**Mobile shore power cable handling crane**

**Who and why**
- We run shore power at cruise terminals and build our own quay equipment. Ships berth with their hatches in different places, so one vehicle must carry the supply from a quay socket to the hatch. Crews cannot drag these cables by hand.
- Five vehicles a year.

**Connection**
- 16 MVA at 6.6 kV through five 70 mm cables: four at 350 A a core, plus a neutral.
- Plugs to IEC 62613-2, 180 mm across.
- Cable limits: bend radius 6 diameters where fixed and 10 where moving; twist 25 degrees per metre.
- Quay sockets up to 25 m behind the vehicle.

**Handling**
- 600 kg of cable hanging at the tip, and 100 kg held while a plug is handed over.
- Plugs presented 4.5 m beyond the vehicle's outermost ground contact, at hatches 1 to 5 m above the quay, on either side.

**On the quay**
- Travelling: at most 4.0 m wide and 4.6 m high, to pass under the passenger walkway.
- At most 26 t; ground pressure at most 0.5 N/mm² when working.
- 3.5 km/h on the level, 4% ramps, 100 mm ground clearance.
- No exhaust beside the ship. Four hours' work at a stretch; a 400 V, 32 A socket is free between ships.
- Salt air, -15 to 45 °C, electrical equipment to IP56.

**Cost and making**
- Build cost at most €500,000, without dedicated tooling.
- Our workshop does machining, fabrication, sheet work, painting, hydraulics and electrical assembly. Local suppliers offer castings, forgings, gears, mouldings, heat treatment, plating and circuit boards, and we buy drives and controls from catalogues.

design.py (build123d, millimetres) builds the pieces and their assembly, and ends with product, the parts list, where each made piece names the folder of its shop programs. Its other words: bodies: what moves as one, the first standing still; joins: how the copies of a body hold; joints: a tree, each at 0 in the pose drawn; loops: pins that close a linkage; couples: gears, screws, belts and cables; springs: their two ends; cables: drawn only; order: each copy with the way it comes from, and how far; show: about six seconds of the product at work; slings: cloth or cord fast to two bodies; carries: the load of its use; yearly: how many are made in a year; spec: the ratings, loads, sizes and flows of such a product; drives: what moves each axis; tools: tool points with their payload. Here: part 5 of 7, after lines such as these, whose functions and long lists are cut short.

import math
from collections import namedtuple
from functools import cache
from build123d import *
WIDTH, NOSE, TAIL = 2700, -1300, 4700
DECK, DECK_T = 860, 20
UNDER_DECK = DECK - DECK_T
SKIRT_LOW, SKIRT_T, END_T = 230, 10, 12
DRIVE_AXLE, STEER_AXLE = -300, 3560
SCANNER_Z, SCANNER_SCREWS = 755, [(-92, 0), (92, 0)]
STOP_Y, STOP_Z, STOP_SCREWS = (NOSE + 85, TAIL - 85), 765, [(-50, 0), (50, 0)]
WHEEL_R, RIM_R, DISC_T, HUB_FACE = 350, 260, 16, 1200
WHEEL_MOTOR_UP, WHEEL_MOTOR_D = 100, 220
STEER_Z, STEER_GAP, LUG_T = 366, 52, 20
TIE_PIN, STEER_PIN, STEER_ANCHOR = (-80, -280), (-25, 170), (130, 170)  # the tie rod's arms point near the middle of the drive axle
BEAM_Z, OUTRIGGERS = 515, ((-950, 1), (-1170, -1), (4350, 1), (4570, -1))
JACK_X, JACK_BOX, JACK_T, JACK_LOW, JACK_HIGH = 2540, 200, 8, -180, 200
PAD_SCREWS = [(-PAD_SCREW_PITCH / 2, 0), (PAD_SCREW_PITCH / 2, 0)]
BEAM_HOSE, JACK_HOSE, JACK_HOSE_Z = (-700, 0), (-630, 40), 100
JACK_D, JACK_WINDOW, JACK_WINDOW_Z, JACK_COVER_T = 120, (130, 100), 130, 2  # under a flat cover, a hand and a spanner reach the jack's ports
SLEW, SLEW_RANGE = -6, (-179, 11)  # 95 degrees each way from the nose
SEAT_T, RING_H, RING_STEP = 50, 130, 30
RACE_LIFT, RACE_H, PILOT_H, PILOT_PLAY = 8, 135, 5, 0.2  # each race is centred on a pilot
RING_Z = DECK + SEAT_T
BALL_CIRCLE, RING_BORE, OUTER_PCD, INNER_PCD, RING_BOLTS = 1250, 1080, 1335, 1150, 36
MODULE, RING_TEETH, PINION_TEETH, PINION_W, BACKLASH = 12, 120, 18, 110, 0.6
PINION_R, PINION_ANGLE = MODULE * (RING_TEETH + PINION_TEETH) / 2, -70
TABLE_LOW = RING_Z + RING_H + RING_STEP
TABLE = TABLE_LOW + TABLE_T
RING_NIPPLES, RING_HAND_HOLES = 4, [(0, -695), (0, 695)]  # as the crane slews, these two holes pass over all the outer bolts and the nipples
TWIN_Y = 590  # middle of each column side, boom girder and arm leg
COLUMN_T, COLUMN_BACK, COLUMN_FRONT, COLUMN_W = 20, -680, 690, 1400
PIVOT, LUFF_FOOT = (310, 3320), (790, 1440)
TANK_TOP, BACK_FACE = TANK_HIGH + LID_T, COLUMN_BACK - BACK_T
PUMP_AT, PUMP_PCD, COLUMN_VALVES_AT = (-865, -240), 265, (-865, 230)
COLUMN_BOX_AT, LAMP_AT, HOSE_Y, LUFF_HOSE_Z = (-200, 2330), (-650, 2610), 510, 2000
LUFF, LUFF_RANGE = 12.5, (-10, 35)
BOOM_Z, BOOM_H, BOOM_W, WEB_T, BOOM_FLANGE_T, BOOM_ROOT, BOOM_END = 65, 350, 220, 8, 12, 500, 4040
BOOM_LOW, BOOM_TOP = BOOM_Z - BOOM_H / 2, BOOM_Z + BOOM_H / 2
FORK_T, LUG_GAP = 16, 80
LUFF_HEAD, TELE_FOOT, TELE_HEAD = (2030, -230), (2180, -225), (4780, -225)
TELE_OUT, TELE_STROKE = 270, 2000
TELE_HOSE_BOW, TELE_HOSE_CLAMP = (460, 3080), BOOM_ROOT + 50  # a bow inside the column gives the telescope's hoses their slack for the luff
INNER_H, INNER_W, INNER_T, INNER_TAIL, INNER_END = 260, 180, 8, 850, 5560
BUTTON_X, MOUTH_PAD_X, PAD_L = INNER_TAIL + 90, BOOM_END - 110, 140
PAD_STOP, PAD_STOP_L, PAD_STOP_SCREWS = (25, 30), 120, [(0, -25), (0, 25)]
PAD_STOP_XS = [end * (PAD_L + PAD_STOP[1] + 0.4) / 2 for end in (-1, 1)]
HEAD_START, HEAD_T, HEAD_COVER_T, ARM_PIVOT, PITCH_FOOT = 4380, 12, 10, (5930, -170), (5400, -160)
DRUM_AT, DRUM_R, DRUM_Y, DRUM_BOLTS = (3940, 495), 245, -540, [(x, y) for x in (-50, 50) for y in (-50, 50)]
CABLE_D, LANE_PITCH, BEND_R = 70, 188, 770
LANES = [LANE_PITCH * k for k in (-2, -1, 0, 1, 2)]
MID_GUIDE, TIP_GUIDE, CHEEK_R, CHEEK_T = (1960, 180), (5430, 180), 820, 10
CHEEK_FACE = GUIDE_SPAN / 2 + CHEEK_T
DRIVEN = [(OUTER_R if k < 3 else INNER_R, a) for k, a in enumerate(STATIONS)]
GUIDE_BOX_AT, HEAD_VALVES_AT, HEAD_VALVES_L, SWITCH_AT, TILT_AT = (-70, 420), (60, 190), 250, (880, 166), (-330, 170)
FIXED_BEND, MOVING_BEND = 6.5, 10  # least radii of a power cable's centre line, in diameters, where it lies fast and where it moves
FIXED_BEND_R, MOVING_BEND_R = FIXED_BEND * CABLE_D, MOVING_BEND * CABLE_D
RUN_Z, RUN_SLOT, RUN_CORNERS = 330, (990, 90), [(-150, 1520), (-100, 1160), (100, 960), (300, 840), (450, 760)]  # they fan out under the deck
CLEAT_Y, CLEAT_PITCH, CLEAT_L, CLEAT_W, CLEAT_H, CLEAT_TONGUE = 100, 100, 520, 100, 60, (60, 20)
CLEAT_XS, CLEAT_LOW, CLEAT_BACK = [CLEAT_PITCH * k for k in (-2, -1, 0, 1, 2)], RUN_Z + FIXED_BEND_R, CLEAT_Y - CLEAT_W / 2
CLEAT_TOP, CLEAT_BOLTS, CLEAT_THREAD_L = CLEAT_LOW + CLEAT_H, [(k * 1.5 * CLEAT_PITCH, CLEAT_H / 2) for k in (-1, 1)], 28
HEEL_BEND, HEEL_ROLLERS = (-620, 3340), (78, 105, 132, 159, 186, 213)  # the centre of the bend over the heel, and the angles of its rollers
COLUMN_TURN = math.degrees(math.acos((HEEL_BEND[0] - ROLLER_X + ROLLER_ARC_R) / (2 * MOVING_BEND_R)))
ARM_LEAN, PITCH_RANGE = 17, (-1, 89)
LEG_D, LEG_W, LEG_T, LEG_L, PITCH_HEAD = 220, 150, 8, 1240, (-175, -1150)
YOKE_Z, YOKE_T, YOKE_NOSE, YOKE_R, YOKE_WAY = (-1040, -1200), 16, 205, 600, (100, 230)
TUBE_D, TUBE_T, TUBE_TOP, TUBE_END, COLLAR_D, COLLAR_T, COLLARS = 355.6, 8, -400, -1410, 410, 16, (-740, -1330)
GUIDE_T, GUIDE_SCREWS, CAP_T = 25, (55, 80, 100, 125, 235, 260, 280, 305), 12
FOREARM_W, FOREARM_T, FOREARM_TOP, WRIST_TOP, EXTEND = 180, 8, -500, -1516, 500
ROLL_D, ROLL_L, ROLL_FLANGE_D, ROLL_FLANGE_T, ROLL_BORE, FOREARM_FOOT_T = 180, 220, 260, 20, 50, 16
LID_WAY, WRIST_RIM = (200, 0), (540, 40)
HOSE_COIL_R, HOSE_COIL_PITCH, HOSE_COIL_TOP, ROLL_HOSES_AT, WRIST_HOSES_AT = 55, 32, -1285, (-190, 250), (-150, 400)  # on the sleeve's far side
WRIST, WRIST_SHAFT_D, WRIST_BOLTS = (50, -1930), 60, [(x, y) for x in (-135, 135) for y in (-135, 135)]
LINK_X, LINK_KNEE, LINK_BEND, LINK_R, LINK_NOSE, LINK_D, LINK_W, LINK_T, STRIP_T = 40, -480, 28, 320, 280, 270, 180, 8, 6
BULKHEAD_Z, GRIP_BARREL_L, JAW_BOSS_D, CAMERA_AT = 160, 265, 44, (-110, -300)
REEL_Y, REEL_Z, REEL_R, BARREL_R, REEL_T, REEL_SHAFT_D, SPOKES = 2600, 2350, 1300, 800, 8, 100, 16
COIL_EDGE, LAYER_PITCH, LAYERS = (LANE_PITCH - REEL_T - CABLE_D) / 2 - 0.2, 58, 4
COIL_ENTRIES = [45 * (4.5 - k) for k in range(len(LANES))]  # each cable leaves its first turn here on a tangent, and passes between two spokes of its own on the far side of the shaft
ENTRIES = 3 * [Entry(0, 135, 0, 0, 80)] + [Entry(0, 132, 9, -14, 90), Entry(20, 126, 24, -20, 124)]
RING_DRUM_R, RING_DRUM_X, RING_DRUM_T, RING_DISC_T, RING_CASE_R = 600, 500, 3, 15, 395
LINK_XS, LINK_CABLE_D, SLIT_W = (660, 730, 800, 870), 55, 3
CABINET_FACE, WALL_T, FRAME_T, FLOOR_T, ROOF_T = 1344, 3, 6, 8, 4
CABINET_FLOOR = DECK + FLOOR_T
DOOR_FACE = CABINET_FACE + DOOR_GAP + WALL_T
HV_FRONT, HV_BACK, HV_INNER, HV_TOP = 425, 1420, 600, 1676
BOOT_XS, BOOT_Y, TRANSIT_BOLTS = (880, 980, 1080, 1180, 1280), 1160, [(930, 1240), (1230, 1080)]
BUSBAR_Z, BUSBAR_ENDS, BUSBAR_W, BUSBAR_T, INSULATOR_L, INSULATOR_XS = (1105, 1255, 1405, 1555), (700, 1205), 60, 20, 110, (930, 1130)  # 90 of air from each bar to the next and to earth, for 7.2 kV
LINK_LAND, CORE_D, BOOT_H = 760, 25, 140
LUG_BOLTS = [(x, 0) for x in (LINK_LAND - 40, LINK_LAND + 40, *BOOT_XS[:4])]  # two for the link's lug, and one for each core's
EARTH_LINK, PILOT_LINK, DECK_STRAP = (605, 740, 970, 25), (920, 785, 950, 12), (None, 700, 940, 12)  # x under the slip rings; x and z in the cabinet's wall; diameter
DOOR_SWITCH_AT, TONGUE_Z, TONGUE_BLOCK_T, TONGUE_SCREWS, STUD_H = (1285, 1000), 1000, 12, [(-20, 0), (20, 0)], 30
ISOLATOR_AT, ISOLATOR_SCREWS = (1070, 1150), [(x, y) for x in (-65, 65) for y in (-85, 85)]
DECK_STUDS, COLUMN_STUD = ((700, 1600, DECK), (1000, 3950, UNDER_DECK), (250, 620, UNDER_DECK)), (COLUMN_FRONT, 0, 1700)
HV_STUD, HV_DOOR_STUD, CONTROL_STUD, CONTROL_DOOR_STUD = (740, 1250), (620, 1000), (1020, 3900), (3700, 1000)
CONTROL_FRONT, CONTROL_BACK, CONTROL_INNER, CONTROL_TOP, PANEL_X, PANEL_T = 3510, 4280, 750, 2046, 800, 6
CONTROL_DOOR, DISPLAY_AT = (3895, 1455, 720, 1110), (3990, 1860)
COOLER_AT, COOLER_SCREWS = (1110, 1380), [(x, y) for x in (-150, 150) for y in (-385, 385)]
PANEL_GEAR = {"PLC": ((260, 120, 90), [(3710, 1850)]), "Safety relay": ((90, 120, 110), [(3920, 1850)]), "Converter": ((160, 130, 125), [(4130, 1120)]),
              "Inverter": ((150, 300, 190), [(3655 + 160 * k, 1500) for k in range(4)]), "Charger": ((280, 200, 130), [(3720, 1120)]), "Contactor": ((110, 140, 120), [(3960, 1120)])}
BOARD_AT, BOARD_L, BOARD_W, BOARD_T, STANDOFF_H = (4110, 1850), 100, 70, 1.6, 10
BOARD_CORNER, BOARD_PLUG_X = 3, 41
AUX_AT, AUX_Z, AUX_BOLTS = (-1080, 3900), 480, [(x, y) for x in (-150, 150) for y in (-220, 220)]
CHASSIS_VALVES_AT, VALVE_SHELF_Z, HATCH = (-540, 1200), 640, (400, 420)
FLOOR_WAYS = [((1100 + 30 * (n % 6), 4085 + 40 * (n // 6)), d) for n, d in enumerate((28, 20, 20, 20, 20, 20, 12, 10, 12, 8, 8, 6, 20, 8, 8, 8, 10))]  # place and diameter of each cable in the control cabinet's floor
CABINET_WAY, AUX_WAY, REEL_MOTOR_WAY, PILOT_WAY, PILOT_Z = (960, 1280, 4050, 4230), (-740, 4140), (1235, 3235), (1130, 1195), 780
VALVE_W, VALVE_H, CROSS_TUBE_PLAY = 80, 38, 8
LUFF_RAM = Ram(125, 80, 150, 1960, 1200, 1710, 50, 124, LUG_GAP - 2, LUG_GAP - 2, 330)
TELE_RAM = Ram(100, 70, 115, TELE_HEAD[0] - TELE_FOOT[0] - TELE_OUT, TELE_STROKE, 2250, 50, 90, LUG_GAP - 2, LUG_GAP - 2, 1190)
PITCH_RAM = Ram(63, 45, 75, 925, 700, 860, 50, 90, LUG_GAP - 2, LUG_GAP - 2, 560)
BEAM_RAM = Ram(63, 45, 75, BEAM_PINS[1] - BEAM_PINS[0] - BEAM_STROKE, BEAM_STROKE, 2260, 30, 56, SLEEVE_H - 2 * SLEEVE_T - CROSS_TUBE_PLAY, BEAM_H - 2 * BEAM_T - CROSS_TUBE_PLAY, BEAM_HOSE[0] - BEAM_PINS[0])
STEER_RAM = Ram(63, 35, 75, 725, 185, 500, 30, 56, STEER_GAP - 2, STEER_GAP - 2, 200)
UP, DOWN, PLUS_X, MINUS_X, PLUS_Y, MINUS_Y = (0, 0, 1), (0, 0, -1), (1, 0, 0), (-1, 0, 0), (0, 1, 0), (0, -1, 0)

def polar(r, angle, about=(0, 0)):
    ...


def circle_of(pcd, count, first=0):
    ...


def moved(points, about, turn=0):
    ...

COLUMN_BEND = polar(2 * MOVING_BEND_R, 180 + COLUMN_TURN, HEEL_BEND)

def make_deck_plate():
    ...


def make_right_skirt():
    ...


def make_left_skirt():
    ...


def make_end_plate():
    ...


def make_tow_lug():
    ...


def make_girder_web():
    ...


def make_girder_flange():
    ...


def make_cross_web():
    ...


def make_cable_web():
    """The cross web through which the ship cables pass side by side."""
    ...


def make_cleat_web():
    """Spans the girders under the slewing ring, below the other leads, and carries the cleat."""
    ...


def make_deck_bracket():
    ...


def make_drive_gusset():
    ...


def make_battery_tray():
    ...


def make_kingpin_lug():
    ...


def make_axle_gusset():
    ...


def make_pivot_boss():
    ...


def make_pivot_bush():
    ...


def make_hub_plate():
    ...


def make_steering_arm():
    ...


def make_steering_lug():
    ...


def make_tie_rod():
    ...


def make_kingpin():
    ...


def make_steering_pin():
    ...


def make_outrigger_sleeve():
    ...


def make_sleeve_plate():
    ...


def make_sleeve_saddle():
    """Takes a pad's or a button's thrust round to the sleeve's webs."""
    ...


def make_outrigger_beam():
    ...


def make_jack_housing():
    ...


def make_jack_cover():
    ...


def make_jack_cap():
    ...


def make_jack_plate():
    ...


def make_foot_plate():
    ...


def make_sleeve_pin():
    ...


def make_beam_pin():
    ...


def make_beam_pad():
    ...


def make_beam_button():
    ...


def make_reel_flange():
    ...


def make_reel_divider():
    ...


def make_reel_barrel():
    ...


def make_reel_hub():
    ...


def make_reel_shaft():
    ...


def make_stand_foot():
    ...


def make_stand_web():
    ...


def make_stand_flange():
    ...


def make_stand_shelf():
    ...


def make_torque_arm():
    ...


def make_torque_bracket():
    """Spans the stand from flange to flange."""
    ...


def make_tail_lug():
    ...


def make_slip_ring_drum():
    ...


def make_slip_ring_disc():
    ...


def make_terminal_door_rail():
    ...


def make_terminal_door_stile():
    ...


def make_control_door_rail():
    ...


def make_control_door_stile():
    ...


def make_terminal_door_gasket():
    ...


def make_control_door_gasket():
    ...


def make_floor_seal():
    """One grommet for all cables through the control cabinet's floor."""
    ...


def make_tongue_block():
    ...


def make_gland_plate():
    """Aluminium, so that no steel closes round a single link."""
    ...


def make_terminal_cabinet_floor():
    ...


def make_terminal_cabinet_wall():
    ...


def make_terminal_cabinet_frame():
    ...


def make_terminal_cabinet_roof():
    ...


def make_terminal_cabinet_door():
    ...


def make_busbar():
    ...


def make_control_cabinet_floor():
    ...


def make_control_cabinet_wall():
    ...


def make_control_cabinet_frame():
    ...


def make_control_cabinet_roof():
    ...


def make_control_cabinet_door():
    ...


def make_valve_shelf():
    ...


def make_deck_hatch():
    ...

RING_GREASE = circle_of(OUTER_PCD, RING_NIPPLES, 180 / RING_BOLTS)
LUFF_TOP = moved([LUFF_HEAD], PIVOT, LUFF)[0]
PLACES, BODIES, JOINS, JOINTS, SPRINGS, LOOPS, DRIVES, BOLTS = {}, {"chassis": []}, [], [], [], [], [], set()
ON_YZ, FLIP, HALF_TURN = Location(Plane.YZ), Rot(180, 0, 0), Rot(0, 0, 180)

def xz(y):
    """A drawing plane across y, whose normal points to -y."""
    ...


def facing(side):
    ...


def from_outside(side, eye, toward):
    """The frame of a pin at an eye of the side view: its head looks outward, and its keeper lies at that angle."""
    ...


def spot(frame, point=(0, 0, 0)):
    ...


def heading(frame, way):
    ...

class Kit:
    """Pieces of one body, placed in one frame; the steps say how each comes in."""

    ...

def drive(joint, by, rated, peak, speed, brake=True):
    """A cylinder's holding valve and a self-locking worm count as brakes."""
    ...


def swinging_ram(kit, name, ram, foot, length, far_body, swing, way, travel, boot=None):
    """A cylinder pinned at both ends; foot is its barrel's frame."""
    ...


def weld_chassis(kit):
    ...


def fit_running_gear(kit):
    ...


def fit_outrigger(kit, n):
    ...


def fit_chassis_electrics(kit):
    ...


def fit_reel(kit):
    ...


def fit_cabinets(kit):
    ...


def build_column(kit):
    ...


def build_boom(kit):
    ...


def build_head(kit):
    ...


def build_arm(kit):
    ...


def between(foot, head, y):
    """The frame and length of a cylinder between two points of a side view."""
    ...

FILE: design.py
def build_crane(kit):
    ring = kit.at(RING_PHASE)
    ring.step([ring.place("Slewing ring gear", Pos(0, 0, RING_Z)), kit.at(COLUMN, "column").place("Slewing ring race", Pos(0, 0, RING_Z + RACE_LIFT) * Rot(0, 0, 5))], UP, 100)
    ring.bolt(20, 160, circle_of(OUTER_PCD, RING_BOLTS), RING_Z + RING_H)
    ring.step([ring.place("Grease nipple", Pos(*p, RING_Z + RING_H)) for p in RING_GREASE], UP, 20)
    column = kit.aside(COLUMN, "column")
    build_column(column)
    kit.take(column, "column", travel=300)
    column = kit.at(COLUMN, "column")
    column.bolt(20, 180, circle_of(INNER_PCD, RING_BOLTS, 5), RING_Z + RACE_LIFT, -1, then=lambda x, y: (-0.35 * x, -0.35 * y, 0))
    column.hand_hole_covers(RING_HAND_HOLES, TABLE, then=lambda x, y: (0, y, 300))
    kit.joint("column", at=Pos(0, 0, TABLE_LOW), span=SLEW_RANGE, name="slew")

    boom, head = Kit("boom", BOOM), Kit("head", BOOM)
    build_boom(boom)
    build_head(head)
    boom.take(head, "head", PLUS_X, 3400)
    boom.joint("head", "slide", PLUS_X, Pos(BOOM_END, 0, BOOM_Z), (-TELE_OUT, TELE_STROKE - TELE_OUT), "telescope")
    for s in (-1, 1):
        for turn in range(0, 360, 90):
            wall, half = (WEB_T, BOOM_W / 2) if turn % 180 else (BOOM_FLANGE_T, BOOM_H / 2)
            mouth = boom.at(Pos(MOUTH_PAD_X, s * TWIN_Y, BOOM_Z) * Rot(turn, 0, 0) * Pos(0, 0, half))
            for x in [0] if turn % 180 else sorted([0, *PAD_STOP_XS]):
                if x:
                    mouth.put("Pad stop", Pos(x, 0, -wall - PAD_STOP[0] / 2), PLUS_X)
                    mouth.bolt(12, 35, moved(PAD_STOP_SCREWS, (x, 0)))
                else:
                    mouth.put("Boom side pad" if turn % 180 else "Boom pad", Pos(0, 0, -wall) * FLIP, PLUS_X, 200)
                    mouth.bolt(8, 16 if turn % 180 else 30, PAD_SCREWS)
    drum = boom.at(xz(DRUM_Y - END_T / 2) * Pos(*DRUM_AT))
    pair = drum.unit("Umbilical reel hub", "Umbilical reel drum", "umbilical reel", travel=100)
    drum.bolt(10, 25, DRUM_BOLTS, -END_T, -1)
    drum.joint("umbilical reel", holds_by=pair)  # its spring holds it against the hoses, which turn it as the boom extends
    kit.steps.append({"group": "boom", "steps": boom.steps})
    column.step(["@boom"], PLUS_X, 1000)
    column.joint("boom", axis=UP, at=xz(0) * Pos(*PIVOT), span=[a - LUFF for a in LUFF_RANGE], name="luff")
    boom, head, rams = kit.at(BOOM, "boom"), kit.at(BOOM, "head"), []
    for name, s in (("near", -1), ("far", 1)):
        boom.shims("Boom shim", xz(s * TWIN_Y), BOOM_W, PLUS_Y)
        boom.pin("Boom pin", from_outside(s, (0, 0), 180), 80, BOOM_W + 2 * FORK_T)
        foot, length = between(LUFF_FOOT, LUFF_TOP, s * TWIN_Y)
        rams.append(swinging_ram(column, f"{name} luff", LUFF_RAM, foot, length, "boom", (-13, 13), PLUS_X, 140, "Luff bellows"))
        column.pin("Cylinder pin", from_outside(s, LUFF_FOOT, 180), 50, LUG_GAP + 2 * LUG_T)
        boom.pin("Cylinder pin", from_outside(s, LUFF_HEAD, 90), 50, LUG_GAP + 2 * LUG_T)
    drive("luff", rams[0], 400000, 480000, 1.5)  # luff, telescope and pitch are rated for both their cylinders, which are piped together; one is named
    for s in (-1, 1):
        foot, eye = (xz(s * TWIN_Y) * Pos(*p) for p in (TELE_FOOT, TELE_HEAD))
        rams.append(boom.unit("Telescope barrel", "Telescope rod", "head", foot * Rot(90, 0, 0), eye * Rot(90, 0, 0), DOWN))
        boom.pin("Cylinder pin", from_outside(s, TELE_FOOT, 90), 50, LUG_GAP + 2 * LUG_T)
        head.pin("Cylinder pin", from_outside(s, TELE_HEAD, 90), 50, LUG_GAP + 2 * LUG_T)
    drive("telescope", rams[2], 60000, 82000, 90)  # it runs out with both ports joined, at 110 bar on the rod: a quarter of its buckling load

    arm, rams = Kit("arm", ARM), []
    build_arm(arm)
    kit.at(ARM).take(arm, "arm", DOWN, 400)
    head.joint("arm", at=xz(0) * Pos(*ARM_PIVOT), span=PITCH_RANGE, name="pitch")
    for name, s in (("near", -1), ("far", 1)):
        head.shims("Arm shim", xz(s * TWIN_Y) * Pos(*ARM_PIVOT), INNER_W, PLUS_X)
        head.pin("Arm pin", from_outside(s, ARM_PIVOT, 180), 50, INNER_W + 2 * HEAD_T)
        foot, length = between(PITCH_FOOT, moved([PITCH_HEAD], ARM_PIVOT, -LUFF - ARM_LEAN)[0], s * TWIN_Y)
        rams.append(swinging_ram(head, f"{name} pitch", PITCH_RAM, foot * FLIP, length, "arm", (-2, 76), MINUS_X, 150, "Pitch boot"))
        head.pin("Cylinder pin", from_outside(s, PITCH_FOOT, 90), 50, LUG_GAP + 2 * LUG_T)
        kit.at(ARM, "arm").pin("Cylinder pin", from_outside(s, PITCH_HEAD, 0), 50, LUG_GAP + 2 * LUG_T)
    drive("pitch", rams[0], 22000, 23500, 4)


RING_PHASE = Rot(0, 0, (SLEW + PINION_ANGLE + 180 / RING_TEETH) % (360 / RING_TEETH))
COLUMN = Rot(0, 0, SLEW)
BOOM = COLUMN * Pos(PIVOT[0], 0, PIVOT[1]) * Rot(0, -LUFF, 0)
ARM = BOOM * Pos(ARM_PIVOT[0], 0, ARM_PIVOT[1]) * Rot(0, LUFF + ARM_LEAN, 0)
GRIPPER = Pos(LINK_X, 0, LINK_KNEE) * Rot(0, LINK_BEND, 0) * Pos(0, 0, -LINK_NOSE)

vehicle = Kit("chassis")
weld_chassis(vehicle)
fit_running_gear(vehicle)
for number, (outrigger_y, outward) in enumerate(OUTRIGGERS, 1):
    fit_outrigger(vehicle.at(Pos(0, outrigger_y, BEAM_Z) * facing(outward)), number)
fit_chassis_electrics(vehicle)
build_crane(vehicle)
fit_reel(vehicle)
fit_cabinets(vehicle)

# ---------------------------------------------------------------- cables and hoses
#
# Shore supply, 6.6 kV, protected by the shore breaker: quay plugs, 5 cables on the reel (350 A a core) and in through its barrel, slip rings, 4 links of 1400 A,
#   busbars L1 L2 L3 N, 13 cores, 5 ship cables, ship plugs.
#   Wound cable carries less: 170, 195, 245 and 320 A a core in 4, 3, 2 and 1 layers. The PLC knows the layers from the reel's encoder, shows the limit, and trips when a coil's Pt100
#   reads 80 C; for the full 350 A the vehicle parks so far from the quay box that only the two dead turns stay on. These and the cleated glands hold each cable's end.
# Earth: the cables' earth cores, the earth ring and its link meet on the terminal cabinet's stud. Straps bond both cabinets, their doors, the deck and the column;
#   each motor and junction box has an earth core in its cable. The earth ring sits uninsulated on the reel's shaft, and so earths the reel.
# 400 V 32 A from the quay: auxiliary plug, spring reel, breaker and residual current device in the charger (11 kW).
# 540 V DC: battery with its 150 A fuse, then the padlockable isolator on the outside of the control cabinet, then the contactor unit. Ahead of the contacts, each on a fuse: converter, and charger with cooler. Behind them: the 4 inverters
#   (25 A each: two wheel drives, reel, pump) and the trunk (25 A), which also takes 24 V and CAN to the junction boxes.
#   A hybrid cable from each inverter carries its motor's phases, brake and encoder. The 10 feed motors (3 A peak) have their own drives, each on a hybrid lead from its guide's box.
#   The control cabinet is sealed; its cooler (1500 W) takes out the sun's heat and 1150 W of losses at most (inverters 3%, charger 5%).
# 24 V 40 A from the converter: PLC, display, safety relay, contactor coil, interlock board, the three valve banks, inclinometer, work lamp, distance sensors, camera
#   and the slip rings' heater, whose lead also brings the Pt100s to the PLC.
#   Where a cylinder or hydraulic motor has a sensor, a thin lead beside its hoses takes it to its valve bank's node.
# Safety: 4 stop buttons and 2 safety edges in two channels on the safety relay, whose first pair of outputs drops the contactor and the inverters' safe torque off; all brakes and valves then shut.
#   Its second pair holds the interlock board's two relays and reads their break contacts back. Their make contacts close the pilot loop: through the transit to the ship's breaker,
#   and over the pilot rings to the shore's. That pair drops with a stop button, the terminal door's switch, either tension switch (two channels each, through the junction boxes and the trunk)
#   or the PLC (hot coil, end of cable). The door's switch has its own lead of 6 cores, and frees the door only while the pilot loop is open.
# Outrigger interlock: each beam's end switch and each jack's ground contact switch reaches the PLC through the chassis valves' node. The PLC frees the slew and the telescope
#   only while all eight are made. It lets jacks lift and beams run in only with the boom drawn in over the nose, and the wheels turn only with no foot on the ground and the pilot loop open.
# Hanging cables: the PLC stops the arm 25 degrees forward of plumb until the feeds have drawn them up. As the boom rises, it has the middle feeds draw in about 1 m of cable.
# Oil, 160 bar, 58 l/min at most: tank, pump, column valves (slew, luff, telescope) and back through their filter into the tank. From them a pressure and a return hose
#   run to the chassis valves (steering, beams, jacks), and over the umbilical reel to the head valves (pitch, extension, roll, wrist, grip).
# The ship cables rise through the slewing ring in a row that is parallel to the column's with the boom over the nose. They lie fast from the transit to the cleat under the ring,
#   and unclamped on the rollers beyond it, so their twist of 95 degrees each way spreads over the 4.2 m from that cleat to the top of the heel guide.
# The hoses to the roll, the wrist and the grip and the camera's lead cross the arm's pivot on its axis. Under the yoke, a preformed coil in each pair of hoses takes up the extension, the roll and the wrist

CABLES, ARC_STEP = [], 15
RED, BLACK, EARTH = "#9c1f35 rubber", "black rubber", "#8fae2a plastic"


def via(kit, point, way=None):
    return [[kit.body, spot(kit.frame, point), way and heading(kit.frame, Vector(way).normalized())]]


def hanging(body, points, lane):
    """A free span, as seen from the side of the column; a point's third number draws the lanes together."""
    return [mark for x, z, *spread in points for mark in via(Kit(body, COLUMN), (x, lane * math.prod(spread), z))]


def run(kit, r, *corners):
    """Straight runs whose corners are bent at the radius r."""
    points = [Vector(*p) for p in corners]
    ways = [(b - a).normalized() for a, b in zip(points, points[1:])]
    marks = via(kit, points[0], ways[0])
    for p, u, v in zip(points[1:], ways, ways[1:]):
        half = math.radians(u.get_angle(v)) / 2
        reach = r * max(math.tan(half), 0.25)
        middle = via(kit, p + (v - u).normalized() * (r / math.cos(half) - r), u + v) if math.tan(half) > 0.3 else []
        marks += via(kit, p - u * reach, u) + middle + via(kit, p + v * reach, v)
    return marks + via(kit, points[-1], ways[-1])


def over(kit, centre, r, y, first, last):
    """Over a guide, seen from the side."""
    angles = [first + (last - first) * k / 6 for k in range(7)]
    return [mark for a in angles for (x, z), (u, w) in [(polar(r, a, centre), polar(1, a - 90))] for mark in via(kit, (x, y, z), (u, 0, w))]


def bend(start, way, toward, r, turn):
    """The places and headings along an arc that leaves start along way, and turns to the side on which toward lies."""
    way, steps = Vector(way), math.ceil(turn / ARC_STEP - 0.01)
    side = (Vector(toward) - way * way.dot(Vector(toward))).normalized()
    return [(Vector(start) + (way * s + side * (1 - c)) * r, way * c + side * s) for c, s in (polar(1, turn * k / steps) for k in range(steps + 1))]


def follow(kit, path):
    return [mark for point, way in path for mark in via(kit, point, way)]


def joined(stretches):
    marks = [mark for stretch in stretches for mark in stretch]
    for before, mark, after in zip(marks, marks[1:], marks[2:]):
        if not mark[2]:
            mark[2] = heading(Location(), ((Vector(mark[1]) - Vector(before[1])).normalized() + (Vector(after[1]) - Vector(mark[1])).normalized()).normalized())
    return marks


def cable(d, finish, *stretches):
    CABLES.append({"d": d, "finish": finish, "through": joined(stretches)})


def lead(kit, d, *corners, finish=BLACK):
    cable(d, finish, run(kit, 3.3 * d, *corners))


def hoses(d, *stretches, sensor=True, spread=None):
    """Two hoses side by side, one to each port, with a sensor's lead in the groove between them."""
    marks = joined(stretches)
    for size, aside, above in [(d, -d / 2, 0), (d, d / 2, 0), (6, 0, math.sqrt(3 * d + 9))][:2 + sensor]:
        across, through = Vector(spread or Plane((0, 0, 0), z_dir=marks[0][2]).x_dir), []
        for body, point, way in marks:
            across = (across - Vector(way) * across.dot(Vector(way))).normalized()
            through.append([body, spot(Pos(*point), across * aside + across.cross(Vector(way)) * above), way])
        cable(size, BLACK, through)


chassis, column, boom, head, arm = Kit("chassis"), Kit("column", COLUMN), Kit("boom", BOOM), Kit("head", BOOM), Kit("arm", ARM)
BUSBAR_Y = HV_BACK - WALL_T / 2 - INSULATOR_L
LOOP = [(2985, 3560), (3040, 3010), (3215, 2490), (3540, 2160), (3900, 2080), (4270, 2250), (4550, 2720), (4675, 3380), (4740, 4050)]
SHORT_LOOP = [(3040, 3620), (3250, 3230), (3550, 2990), (3880, 2910), (4270, 3020), (4540, 3330), (4715, 3950)]
DROP = [(6335, 4100), (6296, 2850, 0.85), (6225, 1300, 0.6), (6291, 400, 0.5), (6553, -130, 0.45), (7045, -323, 0.45), (7551, -217, 0.55)]
HATCH_X, PLUG_R, SHORE_PLUG_Y = 8400, 90, 6300


def to_door(d, finish, body, at, depth, *corners):
    """A lead that hangs free beside a door's hinges, and ends so deep behind the door."""
    x, y, z = corners[-1]
    cable(d, finish, run(chassis, 3.3 * d, *corners, (x, y, z - 60)), run(Kit(body), 3.3 * d, (DOOR_FACE - depth - 45, at[0], min(z - 300, at[1] + 60)), (DOOR_FACE - depth - 45, *at), (DOOR_FACE - depth, *at)))


def to_cleat(x, corner, row):
    """From the transit through the girder and the cable web, and up through the cleat."""
    points = [Vector(p) for p in ((x, BOOT_Y, CABINET_FLOOR + 60), (x, BOOT_Y, RUN_Z), (*corner, RUN_Z), (row, CLEAT_Y, RUN_Z), (row, CLEAT_Y, CLEAT_TOP))]
    ways = [(b - a).normalized() for a, b in zip(points, points[1:])]
    path = [(points[0], ways[0])]
    for p, u, v in zip(points[1:], ways, ways[1:]):
        turn = u.get_angle(v)
        path += bend(p - u * FIXED_BEND_R * math.tan(math.radians(turn / 2)), u, v, FIXED_BEND_R, turn)
    return follow(chassis, path)


def rise(row, lane):
    """A free S from the cleat to the column's lowest roller."""
    low, high = Vector(row, CLEAT_Y, CLEAT_TOP), Vector(spot(COLUMN, (COLUMN_BEND[0] + MOVING_BEND_R, lane, COLUMN_BEND[1])))
    up, across = high.Z - low.Z, 2 * MOVING_BEND_R - math.hypot(high.X - low.X, high.Y - low.Y)
    lean = math.degrees(math.atan2(up, across) - math.acos(2 * MOVING_BEND_R / math.hypot(up, across)))
    upper = [(point, -way) for point, way in bend(high, DOWN, low - high, MOVING_BEND_R, lean)[:0:-1]]
    return follow(chassis, bend(low, UP, high - low, MOVING_BEND_R, lean)) + follow(Kit("column"), upper)


def over_heel(lane):
    """Over the column's rollers, round the heel, through the sag beside the boom's root and over the middle guide; each arc touches the next."""
    r, guide = MOVING_BEND_R, moved([MID_GUIDE], PIVOT, LUFF)[0]
    bearing = lambda start: math.degrees(math.atan2(guide[1] - start[1], guide[0] - start[0]))
    span = math.dist(HEEL_BEND, guide)
    leave = bearing(HEEL_BEND) + math.degrees(math.acos((span ** 2 + (2 * r) ** 2 - (r + BEND_R) ** 2) / (4 * r * span)))
    land = bearing(polar(2 * r, leave, HEEL_BEND))
    path = bend((COLUMN_BEND[0] + r, lane, COLUMN_BEND[1]), UP, MINUS_X, r, COLUMN_TURN)
    path += bend(*path[-1], UP, r, 180 + COLUMN_TURN - leave)[1:]
    sag = bend(*path[-1], PLUS_X, r, 180 - leave + land)[1:-1]
    return follow(column, path + sag[:2]) + follow(Kit("boom", COLUMN), sag[2:]) + over(boom, MID_GUIDE, BEND_R, lane, 180 + land - LUFF, -10)


def core(x, land, bar):
    """From its lug down to its boot; the lowest core's bend ends inside the boot."""
    r, top, lug_at = FIXED_BEND * CORE_D, CABINET_FLOOR + BOOT_H, Vector(land, BUSBAR_Y - BUSBAR_T - 7.5, bar)
    across = Vector(x, BOOT_Y, bar) - lug_at
    turn = math.acos(1 - across.length / r)
    in_boot = math.asin(max(0, math.sin(turn) - (bar - top) / r))
    path = bend(lug_at, across.normalized() * math.sin(turn) + Vector(DOWN) * math.cos(turn), DOWN, r, math.degrees(turn - in_boot))
    return follow(chassis, path if in_boot else [*path, ((x, BOOT_Y, top), DOWN)])


def ring_link(ring_x, x, z):
    """Down out of the slip ring drum, level toward the cabinet, and through an S onto the line of its bar."""
    r = FIXED_BEND * LINK_CABLE_D
    level = min(z, REEL_Z - RING_DRUM_R - r)
    offset = Vector(x - ring_x, 0, z - level)
    path = bend((ring_x, REEL_Y, level + r), DOWN, MINUS_Y, r, 90)
    for toward in (offset, -offset):
        path += bend(*path[-1], toward, r, math.degrees(math.acos(1 - offset.length / (2 * r))))[1:]
    return follow(chassis, [((ring_x, REEL_Y, REEL_Z - RING_CASE_R), DOWN), *path, ((x, BUSBAR_Y, z), MINUS_Y)])


def lay_power_cables():
    ship = Kit("chassis", COLUMN)
    for k, (x, corner, row, lane) in enumerate(zip(BOOT_XS, RUN_CORNERS, CLEAT_XS, LANES)):
        loop = SHORT_LOOP if lane == LANES[-1] else LOOP
        half = len(loop) // 2
        cable(CABLE_D, RED, to_cleat(x, corner, row), rise(row, lane), over_heel(lane),
              hanging("boom", loop[:half], lane), hanging("head", loop[half:], lane), over(head, TIP_GUIDE, BEND_R, lane, 172, -12),
              hanging("head", DROP[:2], lane), hanging("chassis", DROP[2:], lane), via(ship, (HATCH_X, lane, PLUG_R), PLUS_X))
        vehicle.at(COLUMN).put("Power plug", Pos(HATCH_X, lane, PLUG_R) * Rot(0, 90, 0) * HALF_TURN)
        y, z = polar(BARREL_R + CABLE_D / 2 + (LAYERS - 1) * LAYER_PITCH, 55, (REEL_Y, REEL_Z))
        cable(CABLE_D, RED, via(chassis, (lane - COIL_EDGE, y, z), (0, *polar(1, -35))), via(chassis, (lane - 30, 4300, 2170)), via(chassis, (lane, 5000, 850)), via(chassis, (lane, 5550, 190)), via(chassis, (lane, SHORE_PLUG_Y, PLUG_R), PLUS_Y))
        vehicle.put("Power plug", Pos(lane, SHORE_PLUG_Y, PLUG_R) * Rot(0, 0, 90) * Rot(0, 90, 0) * HALF_TURN)
        for offset, bar in zip((-27, 0, 27), BUSBAR_Z[:3]) if k < 4 else [(0, BUSBAR_Z[3])]:
            cable(CORE_D, BLACK, core(x + offset, min(x, LUG_BOLTS[-1][0]), bar))
    reel = Kit("reel", Pos(0, REEL_Y, REEL_Z) * ON_YZ)
    for lane, angle, entry in zip(LANES, COIL_ENTRIES, ENTRIES):
        inward = (*polar(1, angle + 180), -math.tan(math.radians(entry.tilt)))
        path = bend((*polar(BARREL_R + CABLE_D / 2, angle), lane + entry.start), (*polar(1, angle + 90), 0), inward, FIXED_BEND_R, entry.turn)[1:]
        point, way = path[-1]
        path += bend(point, way, UP, FIXED_BEND_R, way.get_angle(Vector(UP)))[1:]
        point, way = path[-1]
        cable(CABLE_D, RED, follow(reel, path), via(reel, (point.X, point.Y, RING_DRUM_X + 40), way))
    top, side, boot = CABINET_FLOOR + STUD_H, CABINET_FLOOR + 12, BOOT_XS[0] - 46
    for ring_x, z in zip(LINK_XS, BUSBAR_Z):
        cable(LINK_CABLE_D, BLACK, ring_link(ring_x, LINK_LAND, z))
    for way in (EARTH_LINK, PILOT_LINK):
        ring_x, x, z, d = way
        end = {EARTH_LINK: [(x, HV_STUD[1] + 50, z), (*HV_STUD, top)], PILOT_LINK: [(x, BOOT_Y, z), (boot, BOOT_Y, z)]}[way]
        lead(chassis, d, (ring_x, REEL_Y, REEL_Z - RING_CASE_R), (ring_x, REEL_Y, z), (x, 1900, z), *end, finish=EARTH if way == EARTH_LINK else BLACK)
    (x, y), (_, way_x, way_z, d) = HV_STUD, DECK_STRAP
    lead(chassis, d, (x, y + 12, side), (x, y + 45, side), (way_x, HV_BACK - 50, way_z), (*DECK_STUDS[0][:2], way_z), (*DECK_STUDS[0][:2], DECK + STUD_H), finish=EARTH)
    lead(chassis, d, (x + 12, y, side), (BOOT_XS[0] - 50, y, CABINET_FLOOR + 8), finish=EARTH)
    to_door(d, EARTH, "terminal door", HV_DOOR_STUD, WALL_T + STUD_H, (x, y - 12, side), (x, y - 110, side + 5), (1150, 850, 905), (1250, 680, 905), (1250, 680, 1400), (1305, 570, 1400))
    x, y = DOOR_SWITCH_AT
    lead(chassis, 8, (1180, BOOT_Y - 100, CABINET_FLOOR + 5), (1180, y, CABINET_FLOOR + 40), (x - 20, y, CABINET_FLOOR + 40))


def socket(piece, n=0, dy=0, dz=0):
    """The place of a plug on the front of a unit in the control cabinet."""
    size, spots = PANEL_GEAR[piece]
    return (PANEL_X + PANEL_T / 2 + size[2], spots[n][0] + dy, spots[n][1] + dz)


def from_cabinet(start, slot, z):
    """From a plug down through the cabinet's floor; each cable has its own slot."""
    x, y = FLOOR_WAYS[slot][0]
    return [start, (x, *start[1:]), (x, y, 950), (x, y, z)]


def along(route, x, *corners):
    """On under the deck to the lane at x, and along it."""
    _, y, z = route[-1]
    return [*route, (x, y, z), (x, corners[0], z), *corners[1:]]


def lay_chassis_cables():
    inlet, pilot = ((PANEL_X + PANEL_T / 2 + STANDOFF_H + BOARD_T + 12, BOARD_AT[0] + s * BOARD_PLUG_X, BOARD_AT[1] + dz) for s, dz in ((-1, 1), (1, -10)))
    for d, a, b in [(16, socket("Charger", dy=80), socket("Contactor", dy=-30, dz=-40)), (10, socket("Contactor", dy=30, dz=-40), socket("Converter", dy=50, dz=-40)),
                    *[(16, socket("Contactor", dy=20 * n - 30, dz=45), socket("Inverter", n, dz=-110)) for n in range(4)],
                    *[(8, socket("Inverter", n, dz=110), socket("PLC", dy=60 * n - 90, dz=-40)) for n in range(4)],
                    (8, socket("Converter", dz=40), socket("PLC", dy=110)), (8, socket("PLC", dy=110, dz=40), socket("Safety relay", dz=40)),
                    (8, socket("Safety relay", dy=-30, dz=-40), socket("Contactor", dy=-30)), (8, socket("Safety relay", dy=25), inlet),
                    (8, socket("Converter", dy=-50), socket("Contactor", dy=-32, dz=22))]:
        x = max(a[0], b[0], socket("Inverter")[0]) + 4 * d
        lead(chassis, d, a, (x, *a[1:]), (x, *b[1:]), b)
    cable(8, BLACK, run(chassis, 30, socket("PLC", dy=60, dz=40), (1150, 3770, 1890), (1300, 3590, 1890), (1300, 3590, 1830)),
          run(Kit("control door"), 30, (1310, 3640, 1500), (1310, 3640, 1420), (1270, 3760, 1420), (1270, *DISPLAY_AT), (DOOR_FACE - 50, *DISPLAY_AT)))
    lead(chassis, 10, socket("Charger", dy=-100, dz=60), (COOLER_AT[0], 3620, 1180), (COOLER_AT[0], CONTROL_FRONT - WALL_T / 2, 1180))
    x, (_, y, z) = ISOLATOR_AT[0], socket("Contactor")
    lead(chassis, 28, socket("Contactor"), (x - 30, y, z), (x - 30, CONTROL_BACK + WALL_T / 2, z))
    (x, y), _ = FLOOR_WAYS[0]
    lead(chassis, 28, *along([(x, CONTROL_BACK + WALL_T / 2, z), (x, y, z), (x, y, 720)], 420, 2700, (420, 2700, SKIRT_LOW + 380)))
    for n, s in enumerate((1, -1)):
        route = along(from_cabinet(socket("Inverter", n), 1 + n, 700), 700 - 30 * n, DRIVE_AXLE - 250 * n, *[(-600, DRIVE_AXLE - 250, 700), (-600, DRIVE_AXLE, 700)][:2 * n])
        lead(chassis, 20, *route, (*route[-1][:2], WHEEL_R + WHEEL_MOTOR_UP + WHEEL_MOTOR_D / 2))
    x, y = REEL_MOTOR_WAY
    route = from_cabinet(socket("Inverter", 2), 5, 760)
    lead(chassis, 20, *route, (x, y, 760), (x, y, REEL_Z - 260), (x, REEL_Y + 535, REEL_Z - 260))
    x, y = AUX_WAY
    route = from_cabinet(socket("Charger"), 12, 760)
    lead(chassis, 20, *route, (x, y, 760), (x, y, 1000), (x, AUX_AT[1], 1000), (AUX_AT[0] + 170, AUX_AT[1], 1000))
    y, z = polar(312, 60, (AUX_AT[1], DECK + AUX_Z))
    cable(24, BLACK, via(chassis, (AUX_AT[0], y, z), (0, *polar(1, -30))), via(chassis, (AUX_AT[0], 4800, 950)), via(chassis, (AUX_AT[0], 5250, 180)), via(chassis, (AUX_AT[0], SHORE_PLUG_Y, 45), PLUS_Y))
    vehicle.put("Aux plug", Pos(AUX_AT[0], SHORE_PLUG_Y, 45) * Rot(0, 0, 90) * Rot(0, 90, 0) * HALF_TURN)
    for (start, slot), (dx, dz) in zip([(pilot, 7), (socket("Safety relay", dy=30, dz=25), 15), (socket("PLC", dy=-100, dz=30), 16)], circle_of(13, 3, 210)):
        x, y, z = PILOT_WAY[0] + dx, PILOT_WAY[1] - dz, PILOT_Z + dz
        lead(chassis, FLOOR_WAYS[slot][1], *from_cabinet(start, slot, z), (x, 4000, z), (x, y, z), (x, y, CABINET_FLOOR))
    x, y = CHASSIS_VALVES_AT
    lead(chassis, 12, *along(from_cabinet(socket("PLC"), 8, 775), 450, y + 80, (x + 330, y + 80, 775), (x + 230, y + 80, 720), (x + 150, y + 80, 720)))
    (x, y), side, (way, d) = CONTROL_STUD, CABINET_FLOOR + 12, FLOOR_WAYS[6]
    lead(chassis, d, socket("Charger", dy=120, dz=-70), (x, 3840, 1050), (x, y, 980), (x, y, CABINET_FLOOR + STUD_H), finish=EARTH)
    to_door(d, EARTH, "control door", CONTROL_DOOR_STUD, WALL_T + STUD_H, (x + 12, y, side), (1130, y, side), (1200, 3560, side), (1200, 3560, 1400), (1305, 3590, 1400))
    lead(chassis, d, (x, y + 12, side), (x, y + 60, side), (x, y + 130, 960), (*way, 960), (*way, 690), (*DECK_STUDS[1][:2], 690), (*DECK_STUDS[1][:2], UNDER_DECK - STUD_H), finish=EARTH)
    x, y, _ = DECK_STUDS[2]
    cable(d, EARTH, run(chassis, 40, (x, y, UNDER_DECK - STUD_H), (x, y, 768), (300, y - 200, 768), (300, -300, 768), (0, -300, 768), (0, -300, RING_Z)), run(column, 40, (170, 0, 1500), (170, *COLUMN_STUD[1:]), (COLUMN_FRONT - STUD_H, *COLUMN_STUD[1:])))
    face, (front, rear) = WIDTH / 2, STOP_Y
    route = from_cabinet(socket("Safety relay", dy=-25), 11, STOP_Z + 20)
    lead(chassis, 6, *along(route, -700, rear - 4, (-face + 200, rear - 4, STOP_Z), (-face, rear - 4, STOP_Z)))
    lead(chassis, 6, (-face, rear + 4, STOP_Z), (face, rear + 4, STOP_Z))
    lead(chassis, 6, (face, rear - 4, STOP_Z), (480, rear - 4, STOP_Z), (480, front + 4, STOP_Z), (face, front + 4, STOP_Z))
    lead(chassis, 6, (face, front - 4, STOP_Z), (-face, front - 4, STOP_Z))
    for slot, y, inward in ((13, TAIL, -1), (9, NOSE, 1)):
        lead(chassis, 8, *along(from_cabinet(socket("Safety relay", dy=10 * inward, dz=-20), slot, 740), 450, y + 24 * inward, (450, y + 24 * inward, SKIRT_LOW + 60)))
        lead(chassis, 8, *along(from_cabinet(socket("PLC", dy=40 * inward), slot + 1, SCANNER_Z), 510, y + 230 * inward, (0, y + 230 * inward, SCANNER_Z), (0, y, SCANNER_Z)))
    x, y = CHASSIS_VALVES_AT
    for n, (at, s) in enumerate(OUTRIGGERS):
        beam, ahead = Kit(f"beam {n + 1}", Pos(0, at, BEAM_Z) * facing(s)), math.copysign(1, at - y)
        for k, (hole_x, hole_y) in enumerate((BEAM_HOSE, JACK_HOSE)):
            lane, top = x - 110 + 50 * k + 100 * (s < 0), (s * hole_x, at + s * hole_y, 765)
            route = [(lane, y + 150 * ahead, 735), (lane, y + 190 * ahead, 735), (lane, y + 270 * ahead, 765), (lane, top[1] - 140 * ahead, 765), *[(top[0], top[1] - 140 * ahead, 765)][:s < 0], top]
            if k:
                end = (JACK_X - math.sqrt((JACK_D / 2) ** 2 - hole_y ** 2), hole_y, JACK_HOSE_Z)
                hoses(12, run(chassis, 60, *route, (*top[:2], BEAM_Z + JACK_HOSE_Z), (top[0] + 100 * s, top[1], BEAM_Z + JACK_HOSE_Z)), via(beam, (JACK_X - 300, *end[1:]), PLUS_X), via(beam, end, PLUS_X), spread=PLUS_X)
            else:
                hoses(12, run(chassis, 60, *route, (*top[:2], BEAM_Z - CROSS_TUBE_PLAY / 2 + BEAM_RAM.tube / 2 + VALVE_H)))
    valve = (STEER_ANCHOR[0] + STEER_RAM.valve, STEER_AXLE + STEER_ANCHOR[1] - 50, STEER_Z + VALVE_W / 2)
    hoses(12, run(chassis, 60, (x + 100, y + 150, 735), (x + 100, y + 190, 735), (x + 100, y + 270, 765), (x + 100, valve[1], 765), (valve[0], valve[1], 765), (valve[0], valve[1], 650)), via(Kit("steering barrel"), valve, DOWN))

def lay_crane_cables():
    x, y = COLUMN_VALVES_AT
    port = lambda dx, section: (x + dx, y + 100 * section, TANK_TOP + 220)
    pump, box = (PUMP_AT[0], PUMP_AT[1] + 135), (BACK_FACE - 80, COLUMN_BOX_AT[0] + 120)
    for n, (start, slot, gap, z, end) in enumerate([(socket("Inverter", 3), 3, 120, 2090, [(pump[0], 120, 2090), (*pump, 2090), (*pump, TANK_TOP + 270)]),
                                                    (socket("Contactor", dy=32, dz=5), 4, 70, 2260, [(box[0], 70, 2260), (*box, 2260)])]):
        cable(20, BLACK, run(chassis, 66, *along(from_cabinet(start, slot, 740), 580 + 30 * n, -220 - 30 * n, (65 - 30 * n, -220 - 30 * n, 740), (65 - 30 * n, -220 - 30 * n, RING_Z))),
              run(column, 66, (90, gap, 1700), (90, gap, 2090), *[(-430, gap, 2090), (-600, gap, z)][:2 * n], *end))
    lead(column, 25, (PUMP_AT[0] + 134, PUMP_AT[1], TANK_TOP + 60), (PUMP_AT[0] + 134, PUMP_AT[1], 1870), (x + 95, y - 330, 1870), (x + 95, y - 150, 1800))
    lead(column, 12, (BACK_FACE - 110, box[1], 2380), (BACK_FACE - 110, 20, 2380), (x - 65, 20, 2380), (x - 65, 20, 1800), (x - 65, y - 150, 1800))
    hoses(15, run(chassis, 66, *[(CHASSIS_VALVES_AT[0] + 100, CHASSIS_VALVES_AT[1] - dy, z) for dy, z in ((150, 735), (190, 735), (270, 765))], (CHASSIS_VALVES_AT[0] + 100, -150, 765), (140, -150, 765), (140, -150, RING_Z)),
          run(column, 66, (0, 260, 1700), (0, 260, 2050), (x + 20, 260, 2050), port(20, 0.3)), sensor=False)
    inner, outer = COLUMN_BACK + 12, BACK_FACE - 25
    lead(column, 8, (outer, box[1], 2270), (outer, 60, 2270), (inner, 60, 2270), (inner, -450, 2480), (inner, -450, 2690), (outer, -450, 2690), (outer, LAMP_AT[0] + 90, LAMP_AT[1]), (outer, LAMP_AT[0] + 35, LAMP_AT[1]))
    drive_x, drive_y = polar(PINION_R, PINION_ANGLE)
    hoses(12, run(column, 60, port(20, -0.8), (x + 20, y - 80, 2050), (-610, y - 80, 2050), (-610, -HOSE_Y, 2050), (drive_x, -HOSE_Y, 2050), (drive_x, -HOSE_Y, TABLE + 550), (drive_x, drive_y + 55, TABLE + 550)))
    inside = lambda start, s, z: [start, (*start[:2], z), (-540, start[1], z), (-540, s * HOSE_Y, z)]
    for name, s in (("near", -1), ("far", 1)):
        barrel = Kit(f"{name} luff barrel", COLUMN * between(LUFF_FOOT, LUFF_TOP, s * TWIN_Y)[0])
        hoses(15, run(column, 60, *inside(port(-5, 0.15 * s - 0.05), s, 2110), (400, s * HOSE_Y, 2110), (560, s * HOSE_Y, LUFF_HOSE_Z), (COLUMN_FRONT + 60, s * HOSE_Y, LUFF_HOSE_Z)),
              via(barrel, (LUFF_RAM.valve + 260, -s * 60, 215)), via(barrel, (LUFF_RAM.valve + 50, -s * 24, 96), MINUS_X), sensor=False)
        hoses(15, run(column, 60, *inside(port(-5, 0.95 + 0.15 * s), s, 2150), (560, s * HOSE_Y, 2150), (560, s * HOSE_Y, 2700)), via(column, (TELE_HOSE_BOW[0], s * HOSE_Y, TELE_HOSE_BOW[1]), UP),
              run(boom, 60, (TELE_HOSE_CLAMP, s * HOSE_Y, BOOM_LOW - 17), (TELE_FOOT[0] + TELE_RAM.valve - 150, s * HOSE_Y, BOOM_LOW - 17), (TELE_FOOT[0] + TELE_RAM.valve, s * 460, TELE_FOOT[1] - 75), (TELE_FOOT[0] + TELE_RAM.valve, s * (TWIN_Y - VALVE_W / 2), TELE_FOOT[1] - 75)), sensor=False)
    top = BOOM_TOP + 17
    box_x, box_z = moved([GUIDE_BOX_AT], MID_GUIDE)[0]
    hub = [(DRUM_AT[0] - 300, DRUM_Y + 40, top), (DRUM_AT[0], DRUM_Y + 140, DRUM_AT[1]), (DRUM_AT[0], DRUM_Y - END_T / 2, DRUM_AT[1])]
    for start, y, end in [([(BACK_FACE - 50, COLUMN_BOX_AT[0] + 120, 2280), (BACK_FACE - 50, 150, 2280), (-540, 150, 2240), (-540, -HOSE_Y - 30, 2240)], -HOSE_Y - 30, [(box_x - 60, -HOSE_Y - 30, top), (box_x - 60, -HOSE_Y - 30, box_z - 95)]),
                          (inside(port(-28, -1.15), -1, 2190), -HOSE_Y, hub)]:
        z = start[-1][2]
        route = run(column, 60, *start, (60, y, z), (60, y, 3350)), via(column, (250, y, 3660)), run(boom, 60, (600, y, top), *end)
        if end is hub:
            hoses(15, *route, sensor=False)
        else:
            cable(18, BLACK, *route)
    lead(boom, 18, (box_x + 60, -HOSE_Y - 50, box_z - 95), (box_x + 60, -HOSE_Y - 50, top), (DRUM_AT[0] - 600, -HOSE_Y - 50, top), (DRUM_AT[0] - 340, DRUM_Y + 50, top + 30), (DRUM_AT[0], DRUM_Y + 140, DRUM_AT[1] + 20), (DRUM_AT[0], DRUM_Y - END_T / 2, DRUM_AT[1] + 20))
    for kit, centre in ((boom, MID_GUIDE), (head, TIP_GUIDE)):
        cheek_face, (x, y) = kit.at(xz(-CHEEK_FACE) * Pos(*centre)), GUIDE_BOX_AT
        exits = [((x - 120, y + 10), (-1, -0.7)), ((x - 120, y + 60), (-1, 0.2)), ((x + 30, y + 95), (0.3, 1)), ((x + 120, y + 20), (1, -0.6)), ((x + 120, y - 40), (1, -1.2))]
        for (r, angle), (start, way) in zip(DRIVEN, exits):
            cable(16, BLACK, via(cheek_face, (*start, 70), (*way, 0)), via(cheek_face, (*polar(r - 72, angle), 130), (*polar(1, angle), 0)))
        switch = polar(*SWITCH_AT)
        cable(10, BLACK, via(cheek_face, (x - 120, y - 40, 50), (-1, -1, 0)), via(cheek_face, (-480, 190, 45)), via(cheek_face, (switch[0] + 55, switch[1], 60), MINUS_X))
        other = (TILT_AT[0] + 35, TILT_AT[1], 22) if kit is boom else (HEAD_VALVES_AT[0] - HEAD_VALVES_L / 2, HEAD_VALVES_AT[1] + 50, 50)
        cable(10, BLACK, via(cheek_face, (x - 90, y - 95, 40), MINUS_Y), via(cheek_face, other, MINUS_X if kit is boom else PLUS_X))
    for y, end in ((-TWIN_Y - 20, (HEAD_VALVES_AT[0] - HEAD_VALVES_L / 2, HEAD_VALVES_AT[1] - 60, 70)), (-TWIN_Y - 70, (x - 60, GUIDE_BOX_AT[1] - 95, 100))):
        to_valves = y == -TWIN_Y - 20
        route = via(boom, (DRUM_AT[0], y, DRUM_AT[1] - 157), (1, 0, -0.05)), via(head, (HEAD_START + 100, y, 300), (1, 0, -0.1)), via(head, (TIP_GUIDE[0] - 450, y, 245), PLUS_X), via(cheek_face, end, PLUS_X if to_valves else PLUS_Y)
        if to_valves:
            hoses(15, *route, sensor=False, spread=heading(BOOM, PLUS_Y))
        else:
            cable(18, BLACK, *route)


def coiled(at, first, last):
    """Down past the yoke at that place, and into a coil that runs from one angle to the other."""
    hand, steps = math.copysign(1, last - first), round(abs(last - first) / 60)
    centre, fall = polar(math.sqrt(2) * HOSE_COIL_R, first + 135 * hand, at), HOSE_COIL_PITCH / (2 * math.pi * HOSE_COIL_R)
    marks = run(arm, HOSE_COIL_R, (*at, -700), (*at, HOSE_COIL_TOP + HOSE_COIL_R))
    for angle in (first + (last - first) * k / steps for k in range(steps + 1)):
        marks += via(arm, (*polar(HOSE_COIL_R, angle, centre), HOSE_COIL_TOP - HOSE_COIL_PITCH * abs(angle - first) / 360), (*polar(1, angle + 90 * hand), -fall))
    return marks


def lay_arm_cables():
    forearm, box, link = Kit("forearm", ARM), Kit("wrist box", ARM), Kit("link", ARM * Pos(WRIST[0], 0, WRIST[1]))
    centre = moved([HEAD_VALVES_AT], TIP_GUIDE)[0]
    ports = moved(circle_of(70, 7), centre)
    leave = lambda n, y: run(head, 55, (ports[n][0], -CHEEK_FACE, ports[n][1]), (ports[n][0], y, ports[n][1]), (ports[n][0], y, 0))
    hoses(12, leave(0, 0), via(arm, (-40, 0, -120)), via(arm, (0, 0, TUBE_TOP + CAP_T + 60), DOWN))
    to_pivot = lambda n, y: run(head, 55, (ports[n][0], -CHEEK_FACE, ports[n][1]), (ports[n][0], y, ports[n][1]), (ports[n][0], y, 200), (ARM_PIVOT[0], y, 200), (ARM_PIVOT[0], y, 0)) + via(arm, (0, y, 0))
    motor, lid = (WRIST[0] - 215, -160), WRIST_TOP + 45
    hoses(12, to_pivot(5, 340), via(arm, (-110, 380, -400)), coiled(WRIST_HOSES_AT, -105, 1200), via(forearm, (-270, 310, -1430)), run(box, 55, (-310, 60, lid), (*motor, lid), (*motor, WRIST[1] + 345)))
    hoses(12, to_pivot(6, 130), via(arm, (-160, 200, -400)), coiled(ROLL_HOSES_AT, -105, 1230), via(forearm, (-262, 120, -1470)), via(box, (-165, 0, WRIST_TOP + ROLL_FLANGE_T - 6), PLUS_X), spread=heading(ARM, PLUS_Y))
    hoses(12, to_pivot(1, 200), via(arm, (70, 220, -300)), coiled(YOKE_WAY, 210, -1080), via(forearm, (200, 150, -1425)), run(box, 55, (*LID_WAY, WRIST_TOP - 2), (*LID_WAY, WRIST_TOP - 110)),
          via(box, (WRIST[0] + 115, 0, WRIST[1] + 150), DOWN), via(link, (115, 0, -100), DOWN), via(link.at(GRIPPER), (0, 0, BULKHEAD_Z + GRIP_BARREL_L), DOWN))
    cable(8, BLACK, to_pivot(4, -300), via(arm, (-190, -300, -450)), via(arm, (CAMERA_AT[0] - 80, CAMERA_AT[1], YOKE_Z[0] + YOKE_T / 2 + 20), DOWN))
    for name, s, n in (("near", -1, 3), ("far", 1, 2)):
        foot, _ = between(PITCH_FOOT, moved([PITCH_HEAD], ARM_PIVOT, -LUFF - ARM_LEAN)[0], s * TWIN_Y)
        barrel = Kit(f"{name} pitch barrel", BOOM * foot * FLIP)
        hoses(12, leave(n, s * 390), via(head, (PITCH_FOOT[0] - 130, s * 430, -330)), via(barrel, (PITCH_RAM.valve - 170, s * 40, 190)), via(barrel, (PITCH_RAM.valve, 0, PITCH_RAM.tube / 2 + VALVE_H), (0.4, 0, -1)))


lay_power_cables()
lay_chassis_cables()
lay_crane_cables()
lay_arm_cables()


def copies(piece, name):
    return [(at, piece) for at in PLACES[name]]


if __name__ == "__main__":
    assembly = Compound(children=[
        *[at * piece for at, piece in copies(make_deck_plate(), "Deck plate")],  # Deck plate
        *[at * piece for at, piece in copies(make_right_skirt(), "Right skirt")],  # Right skirt
        *[at * piece for at, piece in copies(make_left_skirt(), "Left skirt")],  # Left skirt
        *[at * piece for at, piece in copies(make_end_plate(), "End plate")],  # End plate
        *[at * piece for at, piece in copies(make_tow_lug(), "Tow lug")],  # Tow lug
        *[at * piece for at, piece in copies(make_girder_web(), "Girder web")],  # Girder web
        *[at * piece for at, piece in copies(make_girder_flange(), "Girder flange")],  # Girder flange
        *[at * piece for at, piece in copies(make_cross_web(), "Cross web")],  # Cross web
        *[at * piece for at, piece in copies(make_cable_web(), "Cable web")],  # Cable web
        *[at * piece for at, piece in copies(make_cleat_web(), "Cleat web")],  # Cleat web
        *[at * piece for at, piece in copies(make_deck_bracket(), "Deck bracket")],  # Deck bracket
        *[at * piece for at, piece in copies(make_drive_gusset(), "Drive gusset")],  # Drive gusset
        *[at * piece for at, piece in copies(make_battery_tray(), "Battery tray")],  # Battery tray
        *[at * piece for at, piece in copies(make_valve_shelf(), "Valve shelf")],  # Valve shelf
        *[at * piece for at, piece in copies(make_deck_hatch(), "Deck hatch")],  # Deck hatch
        *[at * piece for at, piece in copies(make_kingpin_lug(), "Kingpin lug")],  # Kingpin lug
        *[at * piece for at, piece in copies(make_axle_gusset(), "Axle gusset")],  # Axle gusset
        *[at * piece for at, piece in copies(make_pivot_boss(), "Pivot boss")],  # Pivot boss
        *[at * piece for at, piece in copies(make_pivot_bush(), "Pivot bush")],  # Pivot bush
        *[at * piece for at, piece in copies(make_hub_plate(), "Hub plate")],  # Hub plate
        *[at * piece for at, piece in copies(make_steering_arm(), "Steering arm")],  # Steering arm
        *[at * piece for at, piece in copies(make_steering_lug(), "Steering lug")],  # Steering lug
        *[at * piece for at, piece in copies(make_tie_rod(), "Tie rod")],  # Tie rod
        *[at * piece for at, piece in copies(make_kingpin(), "Kingpin")],  # Kingpin
        *[at * piece for at, piece in copies(make_steering_pin(), "Steering pin")],  # Steering pin
        *[at * piece for at, piece in copies(make_outrigger_sleeve(), "Outrigger sleeve")],  # Outrigger sleeve
        *[at * piece for at, piece in copies(make_sleeve_plate(), "Sleeve plate")],  # Sleeve plate
        *[at * piece for at, piece in copies(make_sleeve_saddle(), "Sleeve saddle")],  # Sleeve saddle
        *[at * piece for at, piece in copies(make_outrigger_beam(), "Outrigger beam")],  # Outrigger beam
        *[at * piece for at, piece in copies(make_jack_housing(), "Jack housing")],  # Jack housing
        *[at * piece for at, piece in copies(make_jack_cover(), "Jack cover")],  # Jack cover
        *[at * piece for at, piece in copies(make_jack_cap(), "Jack cap")],  # Jack cap
        *[at * piece for at, piece in copies(make_jack_plate(), "Jack plate")],  # Jack plate
        *[at * piece for at, piece in copies(make_foot_plate(), "Foot plate")],  # Foot plate
        *[at * piece for at, piece in copies(make_sleeve_pin(), "Sleeve pin")],  # Sleeve pin
        *[at * piece for at, piece in copies(make_beam_pin(), "Beam pin")],  # Beam pin
        *[at * piece for at, piece in copies(make_beam_pad(), "Beam pad")],  # Beam pad
        *[at * piece for at, piece in copies(make_beam_button(), "Beam button")],  # Beam button
        *[at * piece for at, piece in copies(make_reel_flange(), "Reel flange")],  # Reel flange
        *[at * piece for at, piece in copies(make_reel_divider(), "Reel divider")],  # Reel divider
        *[at * piece for at, piece in copies(make_reel_barrel(), "Reel barrel")],  # Reel barrel
        *[at * piece for at, piece in copies(make_reel_hub(), "Reel hub")],  # Reel hub
        *[at * piece for at, piece in copies(make_reel_shaft(), "Reel shaft")],  # Reel shaft
        *[at * piece for at, piece in copies(make_stand_foot(), "Stand foot")],  # Stand foot
        *[at * piece for at, piece in copies(make_stand_web(), "Stand web")],  # Stand web
        *[at * piece for at, piece in copies(make_stand_flange(), "Stand flange")],  # Stand flange
        *[at * piece for at, piece in copies(make_stand_shelf(), "Stand shelf")],  # Stand shelf
        *[at * piece for at, piece in copies(make_torque_arm(), "Torque arm")],  # Torque arm
        *[at * piece for at, piece in copies(make_torque_bracket(), "Torque bracket")],  # Torque bracket
        *[at * piece for at, piece in copies(make_tail_lug(), "Tail lug")],  # Tail lug
        *[at * piece for at, piece in copies(make_slip_ring_drum(), "Slip ring drum")],  # Slip ring drum
        *[at * piece for at, piece in copies(make_slip_ring_disc(), "Slip ring disc")],  # Slip ring disc
        *[at * piece for at, piece in copies(make_terminal_door_gasket(), "Terminal door gasket")],  # Terminal door gasket
        *[at * piece for at, piece in copies(make_control_door_gasket(), "Control door gasket")],  # Control door gasket
        *[at * piece for at, piece in copies(make_floor_seal(), "Floor seal")],  # Floor seal
        *[at * piece for at, piece in copies(make_terminal_cabinet_floor(), "Terminal cabinet floor")],  # Terminal cabinet floor
        *[at * piece for at, piece in copies(make_terminal_cabinet_wall(), "Terminal cabinet wall")],  # Terminal cabinet wall
        *[at * piece for at, piece in copies(make_terminal_cabinet_frame(), "Terminal cabinet frame")],  # Terminal cabinet frame
        *[at * piece for at, piece in copies(make_terminal_cabinet_roof(), "Terminal cabinet roof")],  # Terminal cabinet roof
        *[at * piece for at, piece in copies(make_terminal_cabinet_door(), "Terminal cabinet door")],  # Terminal cabinet door
        *[at * piece for at, piece in copies(make_busbar(), "Busbar")],  # Busbar
        *[at * piece for at, piece in copies(make_control_cabinet_floor(), "Control cabinet floor")],  # Control cabinet floor
        *[at * piece for at, piece in copies(make_control_cabinet_wall(), "Control cabinet wall")],  # Control cabinet wall
        *[at * piece for at, piece in copies(make_control_cabinet_frame(), "Control cabinet frame")],  # Control cabinet frame
        *[at * piece for at, piece in copies(make_control_cabinet_roof(), "Control cabinet roof")],  # Control cabinet roof
        *[at * piece for at, piece in copies(make_control_cabinet_door(), "Control cabinet door")],  # Control cabinet door
        *[at * piece for at, piece in copies(make_terminal_door_rail(), "Terminal door rail")],  # Terminal door rail
        *[at * piece for at, piece in copies(make_terminal_door_stile(), "Terminal door stile")],  # Terminal door stile
        *[at * piece for at, piece in copies(make_control_door_rail(), "Control door rail")],  # Control door rail
        *[at * piece for at, piece in copies(make_control_door_stile(), "Control door stile")],  # Control door stile
        *[at * piece for at, piece in copies(make_tongue_block(), "Tongue block")],  # Tongue block
        *[at * piece for at, piece in copies(make_gland_plate(), "Gland plate")],  # Gland plate
